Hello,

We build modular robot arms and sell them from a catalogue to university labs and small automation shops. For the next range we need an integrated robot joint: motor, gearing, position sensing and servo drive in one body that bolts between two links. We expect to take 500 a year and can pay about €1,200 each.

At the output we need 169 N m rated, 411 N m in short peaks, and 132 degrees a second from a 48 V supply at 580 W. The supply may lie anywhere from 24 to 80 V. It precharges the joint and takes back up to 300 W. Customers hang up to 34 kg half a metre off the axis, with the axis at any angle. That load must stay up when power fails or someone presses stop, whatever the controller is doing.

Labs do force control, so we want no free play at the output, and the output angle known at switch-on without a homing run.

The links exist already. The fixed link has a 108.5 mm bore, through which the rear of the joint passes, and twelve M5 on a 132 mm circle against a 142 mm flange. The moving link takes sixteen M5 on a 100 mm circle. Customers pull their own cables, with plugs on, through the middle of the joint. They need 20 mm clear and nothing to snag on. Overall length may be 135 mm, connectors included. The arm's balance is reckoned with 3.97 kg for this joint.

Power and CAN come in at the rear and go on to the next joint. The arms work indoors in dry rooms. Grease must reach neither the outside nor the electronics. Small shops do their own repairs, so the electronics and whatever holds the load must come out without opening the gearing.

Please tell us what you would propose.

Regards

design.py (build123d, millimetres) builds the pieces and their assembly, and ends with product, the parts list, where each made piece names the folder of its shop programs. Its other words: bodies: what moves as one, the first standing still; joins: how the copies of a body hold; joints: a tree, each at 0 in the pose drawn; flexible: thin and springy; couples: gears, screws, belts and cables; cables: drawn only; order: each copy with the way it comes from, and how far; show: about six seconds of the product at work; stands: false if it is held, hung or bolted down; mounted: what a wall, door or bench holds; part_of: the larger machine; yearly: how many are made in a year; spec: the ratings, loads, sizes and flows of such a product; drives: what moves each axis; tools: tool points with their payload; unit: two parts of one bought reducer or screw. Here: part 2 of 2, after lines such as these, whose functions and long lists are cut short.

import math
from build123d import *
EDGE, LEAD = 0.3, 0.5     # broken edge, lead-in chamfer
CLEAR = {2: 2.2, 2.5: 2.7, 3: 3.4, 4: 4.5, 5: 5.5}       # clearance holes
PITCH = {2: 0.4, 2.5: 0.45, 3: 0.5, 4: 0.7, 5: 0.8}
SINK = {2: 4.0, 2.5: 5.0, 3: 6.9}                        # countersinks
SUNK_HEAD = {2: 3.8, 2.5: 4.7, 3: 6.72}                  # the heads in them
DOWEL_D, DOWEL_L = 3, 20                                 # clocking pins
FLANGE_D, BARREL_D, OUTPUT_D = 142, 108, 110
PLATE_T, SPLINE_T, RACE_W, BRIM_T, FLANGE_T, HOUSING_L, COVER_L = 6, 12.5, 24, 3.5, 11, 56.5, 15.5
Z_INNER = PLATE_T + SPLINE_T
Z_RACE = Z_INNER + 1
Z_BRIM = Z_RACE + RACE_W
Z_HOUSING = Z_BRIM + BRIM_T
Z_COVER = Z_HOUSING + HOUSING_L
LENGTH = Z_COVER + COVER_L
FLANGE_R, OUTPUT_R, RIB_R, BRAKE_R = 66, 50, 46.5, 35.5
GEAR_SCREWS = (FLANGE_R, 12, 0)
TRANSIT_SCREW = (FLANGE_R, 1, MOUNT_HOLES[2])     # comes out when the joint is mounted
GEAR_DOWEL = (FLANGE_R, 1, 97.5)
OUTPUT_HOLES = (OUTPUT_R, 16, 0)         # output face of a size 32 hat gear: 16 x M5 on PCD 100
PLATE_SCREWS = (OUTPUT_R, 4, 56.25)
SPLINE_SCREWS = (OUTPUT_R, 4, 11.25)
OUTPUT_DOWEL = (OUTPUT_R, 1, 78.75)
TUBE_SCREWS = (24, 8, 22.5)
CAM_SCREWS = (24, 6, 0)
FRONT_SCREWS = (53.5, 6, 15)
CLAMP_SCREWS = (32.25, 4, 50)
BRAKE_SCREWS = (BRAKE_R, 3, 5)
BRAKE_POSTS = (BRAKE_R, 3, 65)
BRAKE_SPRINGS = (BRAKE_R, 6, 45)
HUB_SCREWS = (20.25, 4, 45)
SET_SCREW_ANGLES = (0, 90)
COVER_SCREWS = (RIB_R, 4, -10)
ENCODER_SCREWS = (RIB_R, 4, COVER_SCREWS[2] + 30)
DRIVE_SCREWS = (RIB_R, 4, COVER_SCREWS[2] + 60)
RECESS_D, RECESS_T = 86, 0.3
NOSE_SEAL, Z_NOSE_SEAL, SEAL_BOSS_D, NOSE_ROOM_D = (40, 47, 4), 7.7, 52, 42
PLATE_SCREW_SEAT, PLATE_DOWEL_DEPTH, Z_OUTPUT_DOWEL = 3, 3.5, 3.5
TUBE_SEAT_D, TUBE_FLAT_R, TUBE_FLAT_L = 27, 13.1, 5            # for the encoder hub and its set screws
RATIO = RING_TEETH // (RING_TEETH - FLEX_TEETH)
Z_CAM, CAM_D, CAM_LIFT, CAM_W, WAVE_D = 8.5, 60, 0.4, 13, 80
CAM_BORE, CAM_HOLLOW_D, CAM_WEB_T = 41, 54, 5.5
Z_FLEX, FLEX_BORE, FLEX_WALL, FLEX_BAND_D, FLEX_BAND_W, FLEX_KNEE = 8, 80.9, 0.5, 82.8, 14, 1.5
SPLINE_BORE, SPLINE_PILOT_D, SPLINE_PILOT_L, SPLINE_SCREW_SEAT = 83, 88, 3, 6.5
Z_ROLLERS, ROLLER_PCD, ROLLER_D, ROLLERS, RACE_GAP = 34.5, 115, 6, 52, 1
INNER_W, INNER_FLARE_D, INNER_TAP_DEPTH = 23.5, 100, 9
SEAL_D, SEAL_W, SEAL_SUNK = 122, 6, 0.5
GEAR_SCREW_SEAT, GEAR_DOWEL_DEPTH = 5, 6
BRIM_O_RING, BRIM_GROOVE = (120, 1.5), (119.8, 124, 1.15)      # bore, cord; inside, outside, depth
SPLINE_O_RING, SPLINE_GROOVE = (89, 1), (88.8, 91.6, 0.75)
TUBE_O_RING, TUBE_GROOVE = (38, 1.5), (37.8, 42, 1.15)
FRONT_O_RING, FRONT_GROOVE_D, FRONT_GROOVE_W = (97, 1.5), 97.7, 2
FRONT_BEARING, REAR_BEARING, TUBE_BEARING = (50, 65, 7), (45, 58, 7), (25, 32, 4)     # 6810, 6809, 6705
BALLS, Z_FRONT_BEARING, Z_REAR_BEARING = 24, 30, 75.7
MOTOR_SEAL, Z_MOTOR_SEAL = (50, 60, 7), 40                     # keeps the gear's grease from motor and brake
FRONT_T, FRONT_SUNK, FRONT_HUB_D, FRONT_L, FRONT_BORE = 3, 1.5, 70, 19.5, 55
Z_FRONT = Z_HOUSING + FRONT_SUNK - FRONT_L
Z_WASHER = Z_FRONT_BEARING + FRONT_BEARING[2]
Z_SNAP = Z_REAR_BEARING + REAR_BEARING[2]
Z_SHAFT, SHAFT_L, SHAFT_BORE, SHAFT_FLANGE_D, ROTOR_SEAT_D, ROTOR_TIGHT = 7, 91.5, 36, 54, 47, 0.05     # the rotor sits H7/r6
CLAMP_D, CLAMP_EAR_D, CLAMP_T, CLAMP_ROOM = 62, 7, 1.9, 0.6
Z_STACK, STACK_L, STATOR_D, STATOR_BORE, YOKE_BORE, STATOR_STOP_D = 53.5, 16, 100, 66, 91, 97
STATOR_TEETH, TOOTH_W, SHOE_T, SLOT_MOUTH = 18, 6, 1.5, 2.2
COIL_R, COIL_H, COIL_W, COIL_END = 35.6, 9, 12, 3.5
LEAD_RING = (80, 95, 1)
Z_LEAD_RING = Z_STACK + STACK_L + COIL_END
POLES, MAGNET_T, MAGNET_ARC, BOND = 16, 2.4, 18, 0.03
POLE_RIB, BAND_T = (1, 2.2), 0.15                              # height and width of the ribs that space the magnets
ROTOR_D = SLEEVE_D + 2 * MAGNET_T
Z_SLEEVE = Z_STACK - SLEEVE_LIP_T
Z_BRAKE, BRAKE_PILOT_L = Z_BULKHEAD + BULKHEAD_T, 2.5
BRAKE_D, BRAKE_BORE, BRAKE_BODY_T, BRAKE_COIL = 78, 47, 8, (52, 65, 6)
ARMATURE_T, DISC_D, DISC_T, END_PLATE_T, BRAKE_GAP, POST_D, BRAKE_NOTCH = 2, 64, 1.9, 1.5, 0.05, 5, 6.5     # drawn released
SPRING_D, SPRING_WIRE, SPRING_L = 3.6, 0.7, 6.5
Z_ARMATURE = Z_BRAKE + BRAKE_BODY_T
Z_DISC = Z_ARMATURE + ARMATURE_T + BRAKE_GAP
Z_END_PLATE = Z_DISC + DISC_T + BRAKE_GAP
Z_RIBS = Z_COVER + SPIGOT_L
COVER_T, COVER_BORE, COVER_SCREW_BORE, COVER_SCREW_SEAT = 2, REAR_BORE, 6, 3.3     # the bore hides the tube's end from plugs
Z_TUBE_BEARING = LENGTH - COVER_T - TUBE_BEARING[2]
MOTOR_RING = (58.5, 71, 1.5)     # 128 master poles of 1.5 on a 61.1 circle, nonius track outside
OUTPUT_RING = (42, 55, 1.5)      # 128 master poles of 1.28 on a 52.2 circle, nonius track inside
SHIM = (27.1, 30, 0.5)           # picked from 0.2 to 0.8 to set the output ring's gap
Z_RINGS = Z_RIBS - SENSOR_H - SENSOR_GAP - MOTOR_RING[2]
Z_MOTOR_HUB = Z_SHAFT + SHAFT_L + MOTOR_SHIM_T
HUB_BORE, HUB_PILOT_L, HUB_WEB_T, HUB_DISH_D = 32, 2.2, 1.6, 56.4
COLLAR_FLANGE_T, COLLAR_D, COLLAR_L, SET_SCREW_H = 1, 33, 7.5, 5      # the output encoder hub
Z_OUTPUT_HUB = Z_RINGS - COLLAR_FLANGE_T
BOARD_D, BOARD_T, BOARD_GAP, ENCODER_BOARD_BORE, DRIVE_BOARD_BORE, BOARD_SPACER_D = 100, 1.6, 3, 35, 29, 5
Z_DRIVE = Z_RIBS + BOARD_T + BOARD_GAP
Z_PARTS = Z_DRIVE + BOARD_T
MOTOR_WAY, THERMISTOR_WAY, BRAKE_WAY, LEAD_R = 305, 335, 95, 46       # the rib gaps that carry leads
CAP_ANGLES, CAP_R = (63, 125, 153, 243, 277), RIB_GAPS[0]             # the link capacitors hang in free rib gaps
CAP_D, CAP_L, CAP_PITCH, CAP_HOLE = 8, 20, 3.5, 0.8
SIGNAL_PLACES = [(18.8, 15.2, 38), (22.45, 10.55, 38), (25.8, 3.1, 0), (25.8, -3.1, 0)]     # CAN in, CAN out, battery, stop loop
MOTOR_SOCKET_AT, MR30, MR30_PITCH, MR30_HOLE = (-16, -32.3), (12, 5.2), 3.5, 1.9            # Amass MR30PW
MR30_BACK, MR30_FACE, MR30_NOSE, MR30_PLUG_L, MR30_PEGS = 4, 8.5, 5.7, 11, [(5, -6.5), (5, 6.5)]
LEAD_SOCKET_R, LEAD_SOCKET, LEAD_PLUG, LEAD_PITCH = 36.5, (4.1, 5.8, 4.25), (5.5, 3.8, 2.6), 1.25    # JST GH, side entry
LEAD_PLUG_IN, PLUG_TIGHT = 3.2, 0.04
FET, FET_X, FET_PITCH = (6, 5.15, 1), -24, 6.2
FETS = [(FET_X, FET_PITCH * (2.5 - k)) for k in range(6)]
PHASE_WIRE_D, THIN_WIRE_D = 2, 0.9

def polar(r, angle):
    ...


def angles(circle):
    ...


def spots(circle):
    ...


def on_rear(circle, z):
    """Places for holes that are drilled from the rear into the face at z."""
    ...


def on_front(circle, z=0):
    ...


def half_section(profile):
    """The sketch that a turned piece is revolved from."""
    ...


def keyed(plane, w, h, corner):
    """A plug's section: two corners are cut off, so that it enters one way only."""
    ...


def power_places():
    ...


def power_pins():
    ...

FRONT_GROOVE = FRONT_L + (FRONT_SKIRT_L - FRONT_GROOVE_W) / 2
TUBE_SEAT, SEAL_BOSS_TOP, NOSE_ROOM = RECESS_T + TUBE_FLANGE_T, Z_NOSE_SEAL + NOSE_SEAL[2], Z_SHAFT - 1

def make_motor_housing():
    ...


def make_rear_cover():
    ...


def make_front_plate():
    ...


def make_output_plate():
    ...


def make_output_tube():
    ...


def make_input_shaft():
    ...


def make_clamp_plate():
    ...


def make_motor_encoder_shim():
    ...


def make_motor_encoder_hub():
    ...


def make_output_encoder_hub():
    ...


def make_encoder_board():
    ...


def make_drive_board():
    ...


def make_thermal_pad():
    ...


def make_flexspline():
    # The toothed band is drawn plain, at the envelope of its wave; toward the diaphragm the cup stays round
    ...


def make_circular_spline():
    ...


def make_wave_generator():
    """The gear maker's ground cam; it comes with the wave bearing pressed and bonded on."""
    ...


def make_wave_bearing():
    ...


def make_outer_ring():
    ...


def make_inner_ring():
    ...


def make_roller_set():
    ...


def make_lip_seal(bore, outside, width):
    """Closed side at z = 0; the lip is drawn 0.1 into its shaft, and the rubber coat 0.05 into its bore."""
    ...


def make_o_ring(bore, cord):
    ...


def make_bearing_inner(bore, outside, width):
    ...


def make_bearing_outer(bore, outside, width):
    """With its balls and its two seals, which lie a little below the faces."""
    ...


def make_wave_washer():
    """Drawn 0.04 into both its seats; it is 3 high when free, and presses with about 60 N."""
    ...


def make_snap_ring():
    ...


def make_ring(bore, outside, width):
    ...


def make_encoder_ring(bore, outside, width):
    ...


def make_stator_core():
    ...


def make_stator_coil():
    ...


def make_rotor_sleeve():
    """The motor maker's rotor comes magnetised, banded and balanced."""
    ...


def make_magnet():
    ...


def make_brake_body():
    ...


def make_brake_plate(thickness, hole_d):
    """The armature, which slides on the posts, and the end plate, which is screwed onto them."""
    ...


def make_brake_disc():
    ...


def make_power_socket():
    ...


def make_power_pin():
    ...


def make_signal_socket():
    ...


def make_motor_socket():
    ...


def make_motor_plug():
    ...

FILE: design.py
def make_lead_socket():
    depth, width, height = LEAD_SOCKET
    with BuildPart() as socket:
        Box(depth, width, height)
        extrude(keyed(Plane.YZ.offset(depth / 2), *(size - PLUG_TIGHT for size in LEAD_PLUG[1:]), 0.6), -LEAD_PLUG_IN, mode=Mode.SUBTRACT)
    return socket.part


def make_lead_plug():
    with BuildPart() as plug:
        extrude(keyed(Plane.YZ, *LEAD_PLUG[1:], 0.6), LEAD_PLUG[0])
    return plug.part


def make_transistor():
    with BuildPart() as transistor:
        Box(*FET, align=(Align.CENTER, Align.CENTER, Align.MIN))
    return transistor.part


def make_link_capacitor():
    with BuildPart() as capacitor:
        revolve(half_section([(0, -CAP_L), (CAP_D, -CAP_L, 0, LEAD), (CAP_D, 0, 0, LEAD), (0, 0)]), Axis.Z)
        with GridLocations(0, CAP_PITCH, 1, 2):
            Cylinder(CAP_HOLE / 2 - 0.1, BOARD_T + 1, align=(Align.CENTER, Align.CENTER, Align.MIN))
    return capacitor.part


# ---------------------------------------------------------------- bought: screws and pins
def shank(d, length):
    return [(0, -length), (d, -length, 0.12 * d)]


def make_cap_screw(d, length, head_d, head_h, key):
    with BuildPart() as screw:
        revolve(half_section([*shank(d, length), (d, 0), (head_d, 0), (head_d, head_h, 0.1 * d), (0, head_h)]), Axis.Z)
        with BuildSketch(Plane.XY.offset(head_h)):
            RegularPolygon(key / 2, 6, major_radius=False)
        extrude(amount=-0.55 * head_h, mode=Mode.SUBTRACT)
    return screw.part


def make_button_screw(d, length, key):
    head_d, head_h = 1.9 * d, 0.55 * d
    with BuildPart() as screw:
        revolve(half_section([*shank(d, length), (d, 0), (head_d, 0), (head_d, head_h, 0, 0.85 * head_h), (0, head_h)]), Axis.Z)
        with BuildSketch(Plane.XY.offset(head_h)):
            RegularPolygon(key / 2, 6, major_radius=False)
        extrude(amount=-0.6 * head_h, mode=Mode.SUBTRACT)
    return screw.part


def make_countersunk_screw(d, length, head_d, key=None):
    """With a hexagon socket, or without a key size a cross recess."""
    with BuildPart() as screw:
        revolve(half_section([*shank(d, length), (d, (d - head_d) / 2), (head_d, 0), (0, 0)]), Axis.Z)
        if key:
            with BuildSketch():
                RegularPolygon(key / 2, 6, major_radius=False)
            extrude(amount=-0.44 * d, mode=Mode.SUBTRACT)
        else:
            for plane in (Plane.XZ, Plane.YZ):
                with BuildSketch(plane):
                    Polygon((-0.55 * d, 0), (-0.15 * d, -0.55 * d), (0.15 * d, -0.55 * d), (0.55 * d, 0), align=None)
                extrude(amount=0.11 * d, both=True, mode=Mode.SUBTRACT)
    return screw.part


def make_set_screw(d, length, key):
    with BuildPart() as screw:
        revolve(half_section([*shank(d, length), (d, 0), (0, 0)]), Axis.Z)
        with BuildSketch():
            RegularPolygon(key / 2, 6, major_radius=False)
        extrude(amount=-0.4 * length, mode=Mode.SUBTRACT)
    return screw.part


def make_dowel():
    with BuildPart() as dowel:
        Cylinder(DOWEL_D / 2, DOWEL_L, align=(Align.CENTER, Align.CENTER, Align.MIN))
        chamfer(dowel.edges().filter_by(GeomType.CIRCLE), EDGE)
    return dowel.part


# ---------------------------------------------------------------- placing
JOINT = Plane(origin=(0, 0, FLANGE_D / 2), x_dir=(0, -1, 0), z_dir=(-1, 0, 0))
FRONT, REAR = [1, 0, 0], [-1, 0, 0]
LEAD_PLUG_R = LEAD_SOCKET_R + LEAD_SOCKET[0] / 2 - LEAD_PLUG_IN
Z_LEADS, Z_PHASES = Z_PARTS + LEAD_SOCKET[2] / 2, Z_PARTS + MR30[1] / 2


def at(z, angle=0, x=0, y=0):
    return JOINT.location * Rot(0, 0, angle) * Pos(x, y, z)


def from_rear(circle, z):
    return [JOINT.location * place for place in on_rear(circle, z)]


def from_front(circle, z):
    return [JOINT.location * place for place in on_front(circle, z)]


def point(z, angle=0, x=0, y=0):
    return [round(v, 3) for v in at(z, angle, x, y).position]


def outward(angle):
    x, y = polar(1, angle)
    return [0, round(-x, 5), round(y, 5)]


if __name__ == "__main__":
    brim_o_ring, dowel = make_o_ring(*BRIM_O_RING), make_dowel()
    spline_o_ring = make_o_ring(*SPLINE_O_RING)
    coil, magnet, transistor, capacitor = make_stator_coil(), make_magnet(), make_transistor(), make_link_capacitor()
    brake_post = make_ring(3.1, POST_D, Z_END_PLATE - Z_ARMATURE)
    brake_spring = make_ring(SPRING_D - 2 * SPRING_WIRE, SPRING_D, SPRING_L)
    board_spacer = make_ring(CLEAR[2.5], BOARD_SPACER_D, BOARD_GAP)
    power_socket, power_pin, signal_socket = make_power_socket(), make_power_pin(), make_signal_socket()
    lead_socket, lead_plug = make_lead_socket(), make_lead_plug()
    transit_screw = make_cap_screw(5, 35, 8.5, 5, 4)
    gear_screw = make_cap_screw(4, 30, 7, 4, 3)
    spline_screw = make_cap_screw(4, 12, 7, 4, 3)
    plate_screw = make_cap_screw(4, 20, 7, 2.8, 2.5)
    m3_screw = make_cap_screw(3, 16, 5.5, 3, 2.5)
    cam_screw = make_cap_screw(3, 10, 5.5, 3, 2.5)
    set_screw = make_set_screw(3, 3, 1.5)
    drive_screw = make_cap_screw(2.5, 12, 4.5, 2.5, 2)
    button_screw = make_button_screw(2.5, 6, 1.5)
    post_screw = make_button_screw(3, 10, 2)
    front_screw = make_countersunk_screw(3, 8, SUNK_HEAD[3], 2)
    tube_screw = make_countersunk_screw(2.5, 5, SUNK_HEAD[2.5])
    clamp_screw = make_countersunk_screw(2.5, 8, SUNK_HEAD[2.5])
    hub_screw = make_countersunk_screw(2, 5, SUNK_HEAD[2])
    sunk = {d: (SINK[d] - SUNK_HEAD[d]) / 2 for d in SINK}

    assembly = Compound(children=[
        at(Z_HOUSING) * make_motor_housing(),  # Motor housing-1
        at(Z_COVER) * make_rear_cover(),  # Rear cover-1
        at(Z_FRONT) * make_front_plate(),  # Front plate-1
        at(0) * make_output_plate(),  # Output plate-1
        at(RECESS_T) * make_output_tube(),  # Output tube-1
        at(Z_SHAFT) * make_input_shaft(),  # Input shaft-1
        at(Z_SNAP) * make_clamp_plate(),  # Clamp plate-1
        at(Z_SHAFT + SHAFT_L) * make_motor_encoder_shim(),  # Motor encoder shim-1
        at(Z_MOTOR_HUB) * make_motor_encoder_hub(),  # Motor encoder hub-1
        at(Z_OUTPUT_HUB) * make_output_encoder_hub(),  # Output encoder hub-1
        at(Z_RIBS) * make_encoder_board(),  # Encoder board-1
        at(Z_DRIVE) * make_drive_board(),  # Drive board-1
        at(Z_PARTS + FET[2], 0, FET_X) * make_thermal_pad(),  # Thermal pad-1
        at(Z_FLEX) * make_flexspline(),  # Flexspline-1
        at(PLATE_T) * make_circular_spline(),  # Circular spline-1
        at(Z_CAM) * make_wave_generator(),  # Wave generator-1
        at(Z_CAM) * make_wave_bearing(),  # Wave bearing-1
        at(Z_RACE) * make_outer_ring(),  # Output bearing outer ring-1
        at(Z_INNER) * make_inner_ring(),  # Output bearing inner ring-1
        at(Z_ROLLERS) * make_roller_set(),  # Output bearing rollers-1
        at(Z_RACE + SEAL_SUNK) * make_lip_seal(OUTPUT_D, SEAL_D, SEAL_W),  # Output seal-1
        at(Z_NOSE_SEAL) * make_lip_seal(*NOSE_SEAL),  # Nose seal-1
        at(Z_MOTOR_SEAL + MOTOR_SEAL[2]) * Rot(180, 0, 0) * make_lip_seal(*MOTOR_SEAL),  # Motor seal-1
        at(Z_HOUSING + BRIM_GROOVE[2] / 2) * brim_o_ring,  # Brim O ring-1
        at(Z_BRIM - BRIM_GROOVE[2] / 2) * brim_o_ring,  # Brim O ring-2
        at(PLATE_T + SPLINE_GROOVE[2] / 2) * spline_o_ring,  # Spline O ring-1
        at(Z_INNER - SPLINE_GROOVE[2] / 2) * spline_o_ring,  # Spline O ring-2
        at(TUBE_SEAT + TUBE_GROOVE[2] / 2) * make_o_ring(*TUBE_O_RING),  # Tube O ring-1
        at(Z_FRONT + FRONT_GROOVE + FRONT_GROOVE_W / 2) * make_o_ring(*FRONT_O_RING),  # Front O ring-1
        at(Z_FRONT_BEARING) * make_bearing_inner(*FRONT_BEARING),  # Front bearing inner ring-1
        at(Z_FRONT_BEARING) * make_bearing_outer(*FRONT_BEARING),  # Front bearing outer ring-1
        at(Z_REAR_BEARING) * make_bearing_inner(*REAR_BEARING),  # Rear bearing inner ring-1
        at(Z_REAR_BEARING) * make_bearing_outer(*REAR_BEARING),  # Rear bearing outer ring-1
        at(Z_TUBE_BEARING) * make_bearing_inner(*TUBE_BEARING),  # Tube bearing inner ring-1
        at(Z_TUBE_BEARING) * make_bearing_outer(*TUBE_BEARING),  # Tube bearing outer ring-1
        at(Z_WASHER) * make_wave_washer(),  # Wave washer-1
        at(Z_SNAP) * make_snap_ring(),  # Snap ring-1
        at(Z_OUTPUT_HUB - SHIM[2]) * make_ring(*SHIM),  # Encoder shim-1
        at(Z_STACK) * make_stator_core(),  # Stator core-1
        *[at(Z_STACK + STACK_L / 2, a, COIL_R) * coil for a in angles((COIL_R, STATOR_TEETH, 0))],  # Stator coil
        at(Z_LEAD_RING) * make_ring(*LEAD_RING),  # Stator lead ring-1
        at(Z_SLEEVE) * make_rotor_sleeve(),  # Rotor sleeve-1
        *[at(Z_STACK, 360 * k / POLES) * magnet for k in range(POLES)],  # Rotor magnet
        at(Z_STACK) * make_ring(ROTOR_D, ROTOR_D + 2 * BAND_T, STACK_L),  # Rotor band-1
        at(Z_BRAKE) * make_brake_body(),  # Brake body-1
        at(Z_ARMATURE - 0.2 - BRAKE_COIL[2]) * make_ring(*BRAKE_COIL),  # Brake coil-1
        at(Z_ARMATURE) * make_brake_plate(ARMATURE_T, POST_D + 0.1),  # Brake armature-1
        at(Z_DISC) * make_brake_disc(),  # Brake disc-1
        at(Z_END_PLATE) * make_brake_plate(END_PLATE_T, CLEAR[3]),  # Brake end plate-1
        *[place * brake_post for place in from_rear(BRAKE_POSTS, Z_ARMATURE)],  # Brake post
        *[place * post_screw for place in from_rear(BRAKE_POSTS, Z_END_PLATE + END_PLATE_T)],  # Brake post screw
        *[place * brake_spring for place in from_rear(BRAKE_SPRINGS, Z_ARMATURE - SPRING_L)],  # Brake spring
        at(Z_RINGS) * make_encoder_ring(*MOTOR_RING),  # Motor pole ring-1
        at(Z_RINGS) * make_encoder_ring(*OUTPUT_RING),  # Output pole ring-1
        *[place * board_spacer for place in from_rear(DRIVE_SCREWS, Z_RIBS + BOARD_T)],  # Board spacer
        *[at(Z_PARTS) * place * power_socket for place in power_places()],  # Power socket
        *[at(Z_PARTS) * place * power_pin for place in power_pins()],  # Power pin
        *[at(Z_PARTS, 0, x, y) * Rot(0, 0, a) * signal_socket for x, y, a in SIGNAL_PLACES],  # Signal socket
        at(Z_PARTS, 0, *MOTOR_SOCKET_AT) * make_motor_socket(),  # Phase socket-1
        at(Z_PHASES, 0, *MOTOR_SOCKET_AT) * Pos(MR30_FACE, 0) * make_motor_plug(),  # Phase plug-1
        *[at(Z_LEADS, a, LEAD_SOCKET_R) * lead_socket for a in (BRAKE_WAY, THERMISTOR_WAY)],  # Lead socket
        *[at(Z_LEADS, a, LEAD_PLUG_R) * lead_plug for a in (BRAKE_WAY, THERMISTOR_WAY)],  # Lead plug
        *[at(Z_PARTS, 0, x, y) * transistor for x, y in FETS],  # Transistor
        *[at(Z_DRIVE, a, CAP_R) * capacitor for a in CAP_ANGLES],  # Link capacitor
        at(Z_HOUSING + GEAR_DOWEL_DEPTH - DOWEL_L, GEAR_DOWEL[2], FLANGE_R) * dowel,  # Dowel-1
        at(Z_OUTPUT_DOWEL, OUTPUT_DOWEL[2], OUTPUT_R) * dowel,  # Dowel-2
        *[place * transit_screw for place in from_front(TRANSIT_SCREW, Z_RACE)],  # Transit screw
        *[place * gear_screw for place in from_front(GEAR_SCREWS, Z_RACE + GEAR_SCREW_SEAT)],  # Gear screw
        *[place * spline_screw for place in from_front(SPLINE_SCREWS, PLATE_T + SPLINE_SCREW_SEAT)],  # Spline screw
        *[place * plate_screw for place in from_front(PLATE_SCREWS, PLATE_SCREW_SEAT)],  # Plate screw
        *[place * tube_screw for place in from_front(TUBE_SCREWS, RECESS_T + sunk[2.5])],  # Tube screw
        *[place * front_screw for place in from_front(FRONT_SCREWS, Z_FRONT + FRONT_L - FRONT_T + sunk[3])],  # Front screw
        *[place * cam_screw for place in from_front(CAM_SCREWS, Z_CAM + CAM_W - CAM_WEB_T)],  # Cam screw
        *[place * clamp_screw for place in from_rear(CLAMP_SCREWS, Z_SNAP + CLAMP_T - sunk[2.5])],  # Clamp screw
        *[at(Z_OUTPUT_HUB + SET_SCREW_H, a, TUBE_FLAT_R + 3) * Rot(0, 90, 0) * set_screw for a in SET_SCREW_ANGLES],  # Set screw
        *[place * button_screw for place in from_rear(ENCODER_SCREWS, Z_RIBS + BOARD_T)],  # Button screw
        *[place * m3_screw for place in from_rear(COVER_SCREWS, LENGTH - COVER_SCREW_SEAT)],  # Cap screw
        *[place * m3_screw for place in from_rear(BRAKE_SCREWS, Z_ARMATURE)],  # Cap screw
        *[place * hub_screw for place in from_rear(HUB_SCREWS, Z_MOTOR_HUB + HUB_WEB_T - sunk[2])],  # Hub screw
        *[place * drive_screw for place in from_rear(DRIVE_SCREWS, Z_PARTS)],  # Board screw
    ])


# ---------------------------------------------------------------- product
def copies(name, last, first=1):
    return [f"{name}-{k}" for k in range(first, last + 1)]


def rings(bearing):
    return [f"{bearing} inner ring-1", f"{bearing} outer ring-1"]


def put(names, way, travel):
    return {"put": [names] if isinstance(names, str) else names, "from": way, "travel": travel}


def lead(d, colour, *way):
    return {"d": d, "finish": f"{colour} rubber", "through": [["frame", place, heading] for place, heading in way]}


def phase_lead(k, colour):
    """From the stator through the bulkhead, along a rib gap, and over the drive board into the plug."""
    angle, bend = MOTOR_WAY + 3.5 * k, 3.25 * PHASE_WIRE_D
    x, y = polar(LEAD_R, angle)
    dx, dy = polar(bend, 150)
    return lead(PHASE_WIRE_D, colour, (point(Z_LEAD_RING + LEAD_RING[2], angle, LEAD_R), REAR), (point(Z_PHASES - bend, angle, LEAD_R), REAR),
                (point(Z_PHASES, 0, x + dx, y + dy), outward(150)),
                (point(Z_PHASES, 0, MOTOR_SOCKET_AT[0] + MR30_FACE + MR30_PLUG_L, MOTOR_SOCKET_AT[1] + k * MR30_PITCH), outward(180)))


def thin_lead(angle, side, colour, *start):
    """From start (z, radius, heading) along a rib gap into a two-way plug."""
    way = [*start, (Z_LEADS - 4, LEAD_R, REAR), (Z_LEADS, LEAD_PLUG_R + LEAD_PLUG[0], outward(angle + 180))]
    return lead(THIN_WIRE_D, colour, *[(point(z, angle, r, side * LEAD_PITCH / 2), heading) for z, r, heading in way])


def male(d, length, start=0):
    return [{"male": True, "d": d, "pitch": PITCH[d], "from": [0, 0, -start], "to": [0, 0, -length]}]


def female(circle, d, z0, z1):
    return [{"male": False, "d": d, "pitch": PITCH[d], "from": [x, y, z0], "to": [x, y, z1]} for x, y in spots(circle)]


GEAR_SET = "strain wave reducer component set, hat type, size 32, 200 and 202 teeth"
OUTPUT_BEARING = "crossed roller bearing 88 x 142 x 25, for a size 32 hat gear"
MOTOR = "frameless torque motor 100 x 47 x 16, stator and banded rotor, 48 V 540 W, class F, with thermistor"
BRAKE = "spring-applied brake 78 x 13.5, 4 N m, 12 V 8 W"
XT30_NAME = "connector Amass XT30UPB-M, 15 A, 30 A peak"
ROTOR = ["Rotor sleeve-1", *copies("Rotor magnet", POLES), "Rotor band-1"]

product = {
    "name": "Integrated robot joint module 142",
    "yearly": 500,
    "pieces": {
        "Motor housing": {"folder": "motor_housing", "material": "aluminium 6061-T6", "finish": "anodised aluminium"},
        "Rear cover": {"folder": "rear_cover", "material": "aluminium 6061-T6", "finish": "anodised aluminium"},
        "Front plate": {"folder": "front_plate", "material": "aluminium 6061-T6", "finish": "aluminium"},
        "Output plate": {"folder": "output_plate", "material": "aluminium 7075-T6", "finish": "anodised aluminium"},
        "Output tube": {"folder": "output_tube", "material": "aluminium 7075-T6", "finish": "anodised aluminium"},
        "Input shaft": {"folder": "input_shaft", "material": "alloy steel 42CrMo4", "finish": "steel"},
        "Clamp plate": {"folder": "clamp_plate", "material": "stainless steel 304", "finish": "stainless steel"},
        "Motor encoder hub": {"folder": "motor_encoder_hub", "material": "aluminium 6061-T6", "finish": "aluminium"},
        "Motor encoder shim": {"folder": "motor_encoder_shim", "material": "stainless steel 304", "finish": "stainless steel"},
        "Output encoder hub": {"folder": "output_encoder_hub", "material": "aluminium 6061-T6", "finish": "aluminium"},
        "Encoder board": {"folder": "encoder_board", "material": "FR4", "finish": "green plastic"},
        "Drive board": {"folder": "drive_board", "material": "FR4", "finish": "black plastic"},
        "Thermal pad": {"folder": "thermal_pad", "material": "silicone", "finish": "#7fa6c9 rubber"},
        "Flexspline": {"bought": GEAR_SET, "material": "steel", "finish": "steel", "grams": 213},
        "Circular spline": {"bought": GEAR_SET, "material": "ductile iron", "finish": "steel", "grams": 325},
        "Wave generator": {"bought": GEAR_SET, "material": "steel", "finish": "steel", "grams": 94},
        "Wave bearing": {"bought": GEAR_SET, "material": "steel", "finish": "steel", "grams": 120},
        "Output bearing outer ring": {"bought": OUTPUT_BEARING, "material": "steel", "finish": "blackened steel", "grams": 762},
        "Output bearing inner ring": {"bought": OUTPUT_BEARING, "material": "steel", "finish": "steel", "grams": 510, "threads": [
            *female(OUTPUT_HOLES, 5, 0, INNER_TAP_DEPTH), *female(PLATE_SCREWS, 4, 0, INNER_TAP_DEPTH), *female(SPLINE_SCREWS, 4, 0, INNER_TAP_DEPTH)]},
        "Output bearing rollers": {"bought": OUTPUT_BEARING, "material": "steel", "finish": "chrome", "grams": 70},
        "Output seal": {"bought": "rotary shaft lip seal 110 x 122 x 6 FKM", "material": "rubber FKM", "finish": "#8a5420 rubber", "grams": 18},
        "Nose seal": {"bought": "rotary shaft lip seal 40 x 47 x 4 FKM", "material": "rubber FKM", "finish": "#8a5420 rubber", "grams": 3},
        "Motor seal": {"bought": "rotary shaft lip seal 50 x 60 x 7 FKM", "material": "rubber FKM", "finish": "#8a5420 rubber", "grams": 9},
        "Brim O ring": {"bought": "ORING 120x1.5", "material": "rubber NBR"},
        "Spline O ring": {"bought": "ORING 89x1", "material": "rubber NBR"},
        "Tube O ring": {"bought": "ORING 38x1.5", "material": "rubber NBR"},
        "Front O ring": {"bought": "ORING 97x1.5", "material": "rubber NBR"},
        "Front bearing inner ring": {"bought": "ball bearing 6810-2RS, 50 x 65 x 7", "material": "steel", "finish": "steel", "grams": 17},
        "Front bearing outer ring": {"bought": "ball bearing 6810-2RS, 50 x 65 x 7", "material": "steel", "finish": "steel", "grams": 35},
        "Rear bearing inner ring": {"bought": "ball bearing 6809-2RS, 45 x 58 x 7", "material": "steel", "finish": "steel", "grams": 13},
        "Rear bearing outer ring": {"bought": "ball bearing 6809-2RS, 45 x 58 x 7", "material": "steel", "finish": "steel", "grams": 27},
        "Tube bearing inner ring": {"bought": "ball bearing 6705-2RS, 25 x 32 x 4", "material": "steel", "finish": "steel", "grams": 2.5},
        "Tube bearing outer ring": {"bought": "ball bearing 6705-2RS, 25 x 32 x 4", "material": "steel", "finish": "steel", "grams": 4.5},
        "Wave washer": {"bought": "wave washer 60.5 x 64.5 x 0.6, free height 3", "material": "spring steel", "finish": "blackened steel", "grams": 1.8, "flexible": True},
        "Snap ring": {"bought": "retaining ring (circlip) SW 45", "material": "spring steel", "finish": "blackened steel", "grams": 3.8, "flexible": True},
        "Encoder shim": {"bought": "shim ring 27.1 x 30 x 0.5", "material": "steel", "finish": "steel", "grams": 0.5},
        "Stator core": {"bought": MOTOR, "material": "steel", "finish": "dark grey paint", "grams": 340},
        "Stator coil": {"bought": MOTOR, "material": "copper", "finish": "copper", "grams": 8},
        "Stator lead ring": {"bought": MOTOR, "material": "FR4", "finish": "green plastic", "grams": 8},
        "Rotor sleeve": {"bought": MOTOR, "material": "steel", "finish": "steel", "grams": 117},
        "Rotor magnet": {"bought": MOTOR, "material": "NdFeB", "finish": "nickel", "grams": 2.8},
        "Rotor band": {"bought": MOTOR, "material": "stainless steel 304", "finish": "stainless steel", "grams": 3.9},
        "Brake body": {"bought": BRAKE, "material": "steel", "finish": "zinc steel", "grams": 126, "threads": female(BRAKE_POSTS, 3, BRAKE_BODY_T, 0)},
        "Brake coil": {"bought": BRAKE, "material": "copper", "finish": "copper", "grams": 38},
        "Brake armature": {"bought": BRAKE, "material": "steel", "finish": "zinc steel", "grams": 45},
        "Brake disc": {"bought": BRAKE, "material": "phenolic laminate", "finish": "#4a3a30 plastic", "grams": 6},
        "Brake end plate": {"bought": BRAKE, "material": "steel", "finish": "zinc steel", "grams": 34},
        "Brake post": {"bought": BRAKE, "material": "steel", "finish": "steel", "grams": 0.4},
        "Brake post screw": {"bought": BRAKE, "material": "steel", "finish": "blackened steel", "grams": 0.8, "threads": male(3, 10)},
        "Brake spring": {"bought": BRAKE, "material": "spring steel", "finish": "steel", "grams": 0.2},
        "Motor pole ring": {"bought": "magnet ring 58.5 x 71 x 1.5, nonius tracks of 64 and 63 pole pairs", "material": "ferrite", "finish": "#2b2725 plastic", "grams": 7},
        "Output pole ring": {"bought": "magnet ring 42 x 55 x 1.5, nonius tracks of 64 and 63 pole pairs", "material": "ferrite", "finish": "#2b2725 plastic", "grams": 5.5},
        "Board spacer": {"bought": "surface-mount spacer 2.7 x 5 x 3", "material": "steel", "finish": "zinc steel", "grams": 0.3},
        "Power socket": {"bought": XT30_NAME, "material": "PA6", "finish": "#e39b1b plastic", "grams": 0.4},
        "Power pin": {"bought": XT30_NAME, "material": "brass", "finish": "brass", "grams": 0.3},
        "Signal socket": {"bought": "connector JST BM02B-SRSS-TB", "material": "PA6", "finish": "#e9e2d0 plastic", "grams": 0.1},

        "Phase socket": {"bought": "connector Amass MR30PW-FB, 15 A, 30 A peak", "material": "PA6", "finish": "#e39b1b plastic", "grams": 2},
        "Phase plug": {"bought": "plug Amass MR30-M, 15 A, 30 A peak", "material": "PA6", "finish": "#e39b1b plastic", "grams": 1.5},
        "Lead socket": {"bought": "connector JST SM02B-GHS-TB, 1 A", "material": "PA6", "finish": "#e9e2d0 plastic", "grams": 0.15},
        "Lead plug": {"bought": "plug JST GHR-02V-S, 1 A", "material": "PA6", "finish": "white plastic", "grams": 0.1},
        "Transistor": {"bought": "MOSFET FDMS86202, 120 V, 7.2 milliohm", "material": "epoxy", "finish": "black plastic", "grams": 0.1},
        "Link capacitor": {"bought": "electrolytic capacitor 100 uF 100 V, low impedance, 105 C, 8 x 20", "material": "aluminium", "finish": "black plastic", "grams": 1.6},
        "Dowel": {"bought": "ISO2338 3x20"},
        "Transit screw": {"bought": "ISO4762 M5x35", "finish": "blackened steel"},
        "Gear screw": {"bought": "ISO4762 M4x30", "finish": "blackened steel"},
        "Spline screw": {"bought": "ISO4762 M4x12", "finish": "blackened steel"},
        "Plate screw": {"bought": "low head socket screw DIN7984 M4x20", "material": "steel", "finish": "zinc steel", "grams": 2.3, "threads": male(4, 20)},
        "Tube screw": {"bought": "countersunk cross-recess screw ISO7046 M2.5x5", "material": "steel", "finish": "zinc steel", "grams": 0.22, "threads": male(2.5, 5, 1.1)},
        "Front screw": {"bought": "ISO10642 M3x8", "finish": "blackened steel"},
        "Cam screw": {"bought": "ISO4762 M3x10", "finish": "blackened steel"},
        "Clamp screw": {"bought": "countersunk cross-recess screw ISO7046 M2.5x8", "material": "steel", "finish": "zinc steel", "grams": 0.31, "threads": male(2.5, 8, 1.1)},
        "Set screw": {"bought": "ISO4026 M3x3", "finish": "blackened steel"},
        "Button screw": {"bought": "ISO7380 M2.5x6", "finish": "blackened steel"},
        "Cap screw": {"bought": "ISO4762 M3x16", "finish": "blackened steel"},
        "Hub screw": {"bought": "countersunk cross-recess screw ISO7046 M2x5", "material": "steel", "finish": "zinc steel", "grams": 0.15, "threads": male(2, 5, 0.9)},
        "Board screw": {"bought": "ISO4762 M2.5x12", "finish": "blackened steel"},
    },
    "bodies": {
        "frame": ["Motor housing-1"],
        "output": ["Output plate-1", "Output tube-1", "Circular spline-1", "Output bearing inner ring-1", "Tube O ring-1", "Nose seal-1", "Dowel-2",
                   "Output encoder hub-1", "Encoder shim-1", "Output pole ring-1", "Tube bearing inner ring-1", *copies("Spline O ring", 2),
                   *copies("Spline screw", 4), *copies("Plate screw", 4), *copies("Tube screw", 8), *copies("Set screw", 2)],
        "rotor": ["Input shaft-1", "Wave generator-1", "Wave bearing-1", "Front bearing inner ring-1", "Rear bearing inner ring-1", *ROTOR,
                  "Snap ring-1", "Brake disc-1", "Motor encoder shim-1", "Motor encoder hub-1", "Motor pole ring-1",
                  *copies("Cam screw", 6), *copies("Hub screw", 4)],
    },
    "joins": [
        ["Stator core-1", "Motor housing-1", "glue"],
        ["Tube bearing outer ring-1", "Rear cover-1", "glue"],
        ["Output seal-1", "Output bearing outer ring-1", "press"],
        ["Nose seal-1", "Output plate-1", "press"],
        ["Motor seal-1", "Front plate-1", "press"],
        ["Dowel-1", "Motor housing-1", "press"],     # both m6 in H7 and shut in by blind holes; drawn size on size
        ["Dowel-2", "Output bearing inner ring-1", "press"],
        *[[name, "Input shaft-1", "press"] for name in ("Front bearing inner ring-1", "Rear bearing inner ring-1", "Rotor sleeve-1")],
        ["Snap ring-1", "Input shaft-1", "snap"],
        ["Thermal pad-1", "Rear cover-1", "glue"],     # by its adhesive back
        ["Motor pole ring-1", "Motor encoder hub-1", "glue"],
        ["Output pole ring-1", "Output encoder hub-1", "glue"],
        *[[name, "Encoder board-1", "solder"] for name in copies("Board spacer", 4)],
        *[[name, "Drive board-1", "solder"] for name in
          (*copies("Power pin", 4), *copies("Signal socket", 4), *copies("Lead socket", 2), *copies("Transistor", 6), "Phase socket-1")],
        *[[name, "Drive board-1", "solder"] for name in copies("Link capacitor", 5)],     # and staked to the board with silicone
        ["Phase plug-1", "Phase socket-1", "press"],
        ["Lead plug-1", "Lead socket-1", "press"],
        ["Lead plug-2", "Lead socket-2", "press"],
    ],
    "joints": [
        {"name": "output", "type": "hinge", "on": "frame", "moves": "output", "at": point(Z_ROLLERS), "axis": FRONT},
        {"name": "rotor", "type": "hinge", "on": "frame", "moves": "rotor", "at": point(Z_REAR_BEARING + REAR_BEARING[2] / 2), "axis": FRONT},
    ],
    "couples": [{"follows": "rotor", "drive": "output", "ratio": RATIO, "between": ["Wave bearing-1", "Circular spline-1"], "unit": True}],
    # The stator turns the magnets on the sleeve across an air gap of 0.45.
    # 2.3 N m rated and 5.6 N m peak at the motor, times 101, at 73% efficiency; 2,220 rpm gives 132 degrees a second.
    "drives": [{"joint": "output", "by": ["Stator core-1", "Rotor sleeve-1"], "rated": 169, "peak": 411, "speed": 132, "brake": True}],
    "tools": [{"on": "Output plate-1", "at": point(0), "payload_kg": 34}],     # it hangs on the host's link, up to 0.5 m off the axis
    # Rails    VBUS 24 to 80 V (full speed from 48 V), 12 A rated and 30 A peak: from the host's fuse on J1 (XT30), on to the next joint on J2.
    #          12 V 1 A: U2 from VBUS, behind fuse F1. 5 V 0.3 A for the encoders: U3. 3.3 V 0.15 A for the logic: U4.
    #          Switched 12 V, 0.7 A, the only supply of gate drivers and brake: Q8, on while the stop loop is closed and the controller arms it.
    # Motor    12 A rms rated, 30 A rms peak: bridge Q1 to Q6, drivers U6 to U8, three shunts that read to 72 A; three 1.5 mm2 PTFE leads to J3 (MR30).
    # Brake    12 V 0.67 A, between Q8 and Q7, with a flywheel diode and a sense line that proves both switches; two leads to J4 (GH).
    # Sensors  winding thermistor: two leads to J5 (GH). Both encoder chips: SPI through the stacking connector J10.
    # Host     CAN in and out (or the end resistor) on J6 and J7; on J8 the host's battery, which keeps the stored turn count while
    #          the brake holds, behind a diode and a resistor against charging. It precharges the link and takes braking energy back, up to 300 W.
    # Stop     the host's stop button opens the loop on J9 (SH), and so Q8: the bridge is dead and the springs apply the brake, whatever
    #          VBUS and the controller do. U12 does the same at 84 V, when the supply is lost or takes no energy back under a sinking load;
    #          the 0.45 J left in the windings then lift the link to 97 V at most.
    "cables": [
        *[phase_lead(k, colour) for k, colour in ((1, "yellow"), (0, "red"), (-1, "black"))],
        *[thin_lead(THERMISTOR_WAY, side, "white", (Z_LEAD_RING + LEAD_RING[2], LEAD_R, REAR)) for side in (-1, 1)],
        *[thin_lead(BRAKE_WAY, side, "blue", (Z_BRAKE + BRAKE_BODY_T / 2, BRAKE_D / 2, outward(BRAKE_WAY)), (Z_DISC, LEAD_R, REAR)) for side in (-1, 1)],
    ],
    "order": [
        {"put": ["Motor housing-1"]},
        put(["Stator core-1", "Stator lead ring-1", *copies("Stator coil", STATOR_TEETH)], FRONT, 40),
        put(rings("Rear bearing"), REAR, 40),
        put("Clamp plate-1", REAR, 35),
        put(copies("Clamp screw", 4), REAR, 40),
        {"group": "front plate", "steps": [{"put": ["Front plate-1"]}, put("Motor seal-1", FRONT, 25), put("Front O ring-1", REAR, 10)]},
        {"group": "shaft", "steps": [
            {"put": ["Input shaft-1"]},
            put(rings("Front bearing"), REAR, 75),
            put("Wave washer-1", REAR, 70),
            put("@front plate", REAR, 75),
            put(ROTOR, REAR, 55)]},
        put("@shaft", FRONT, 60),
        put(copies("Front screw", 6), FRONT, 50),
        put("Snap ring-1", REAR, 30),
        put("Dowel-1", FRONT, 50),
        put("Brim O ring-1", FRONT, 50),
        put("Flexspline-1", FRONT, 45),
        put("Brim O ring-2", FRONT, 45),
        {"group": "output bearing", "steps": [
            {"put": [*rings("Output bearing"), "Output bearing rollers-1"]},
            put("Output seal-1", FRONT, 15),
            put("Dowel-2", FRONT, 15),
            put("Spline O ring-2", FRONT, 20),
            put("Circular spline-1", FRONT, 25),
            put(copies("Spline screw", 4), FRONT, 25)]},
        put("@output bearing", FRONT, 45),
        put(copies("Gear screw", 12), FRONT, 55),
        # Both splines are centred and in mesh before the wave generator enters, turning slowly, from the toothed end.
        put(["Wave generator-1", "Wave bearing-1"], FRONT, 25),
        put(copies("Cam screw", 6), FRONT, 25),
        put("Spline O ring-1", FRONT, 10),
        {"group": "output plate", "steps": [{"put": ["Output plate-1"]}, put("Nose seal-1", REAR, 10)]},
        put("@output plate", FRONT, 15),
        put(copies("Plate screw", 4), FRONT, 30),
        put("Tube O ring-1", FRONT, 10),
        put("Output tube-1", FRONT, 125),
        put(copies("Tube screw", 8), FRONT, 15),
        # The brake goes on released, with 12 V on its plug, so that the disc finds the square and the body its pilot.
        put(["Brake body-1", "Brake coil-1", "Brake armature-1", "Brake disc-1", "Brake end plate-1",
             *copies("Brake post", 3), *copies("Brake post screw", 3), *copies("Brake spring", 6)], REAR, 40),
        put(copies("Cap screw", 7, 5), REAR, 45),
        put("Motor encoder shim-1", REAR, 25),
        {"group": "motor encoder", "steps": [{"put": ["Motor encoder hub-1"]}, put("Motor pole ring-1", REAR, 10)]},
        put("@motor encoder", REAR, 25),
        put(copies("Hub screw", 4), REAR, 25),
        put("Encoder shim-1", REAR, 25),
        {"group": "output encoder", "steps": [{"put": ["Output encoder hub-1"]}, put("Output pole ring-1", REAR, 10)]},
        put("@output encoder", REAR, 25),
        *[put(name, outward(angle), 10) for name, angle in zip(copies("Set screw", 2), SET_SCREW_ANGLES)],
        {"group": "encoder board", "steps": [{"put": ["Encoder board-1"]}, put(copies("Board spacer", 4), REAR, 10)]},
        put("@encoder board", REAR, 20),
        put(copies("Button screw", 4), REAR, 20),
        {"group": "drive", "steps": [
            {"put": ["Drive board-1"]},
            put([*copies("Transistor", 6), *copies("Signal socket", 4), *copies("Lead socket", 2), "Phase socket-1"], REAR, 15),
            put(["Power socket-1", *copies("Power pin", 2)], REAR, 15),
            put(["Power socket-2", *copies("Power pin", 4, 3)], REAR, 15),
            put(copies("Link capacitor", 5), FRONT, 10)]},
        put("@drive", REAR, 35),
        put(copies("Board screw", 4), REAR, 25),
        {"put": ["Phase plug-1"], "path": [[6 * v for v in outward(0)], [-15, 0, 0]]},
        {"put": ["Lead plug-1"], "path": [[4 * v for v in outward(BRAKE_WAY)], [-15, 0, 0]]},
        {"put": ["Lead plug-2"], "path": [[4 * v for v in outward(THERMISTOR_WAY)], [-15, 0, 0]]},
        {"group": "cover", "steps": [{"put": ["Rear cover-1"]}, put(rings("Tube bearing"), FRONT, 20), put("Thermal pad-1", FRONT, 15)]},
        put("@cover", REAR, 25),
        put(copies("Cap screw", 4), REAR, 25),
        put("Transit screw-1", FRONT, 60),
    ],
    "show": [{"move": {"output": 120}, "seconds": 1.5}, {"move": {"output": -90}, "seconds": 2.7}, {"move": {"output": 0}, "seconds": 1.5}],
    "stands": False,
    "mounted": ["Motor housing-1"],
    "part_of": "robot arm",
    "spec": {"size": [None, FLANGE_D, FLANGE_D], "grams": 3970, "volts": 48, "watts": 580,
             "mates": [["Motor housing-1", "PCD 132"], ["Output plate-1", "PCD 100"]],
             "loads": [{"joint": "output", "newton_metres": 411}]},
}
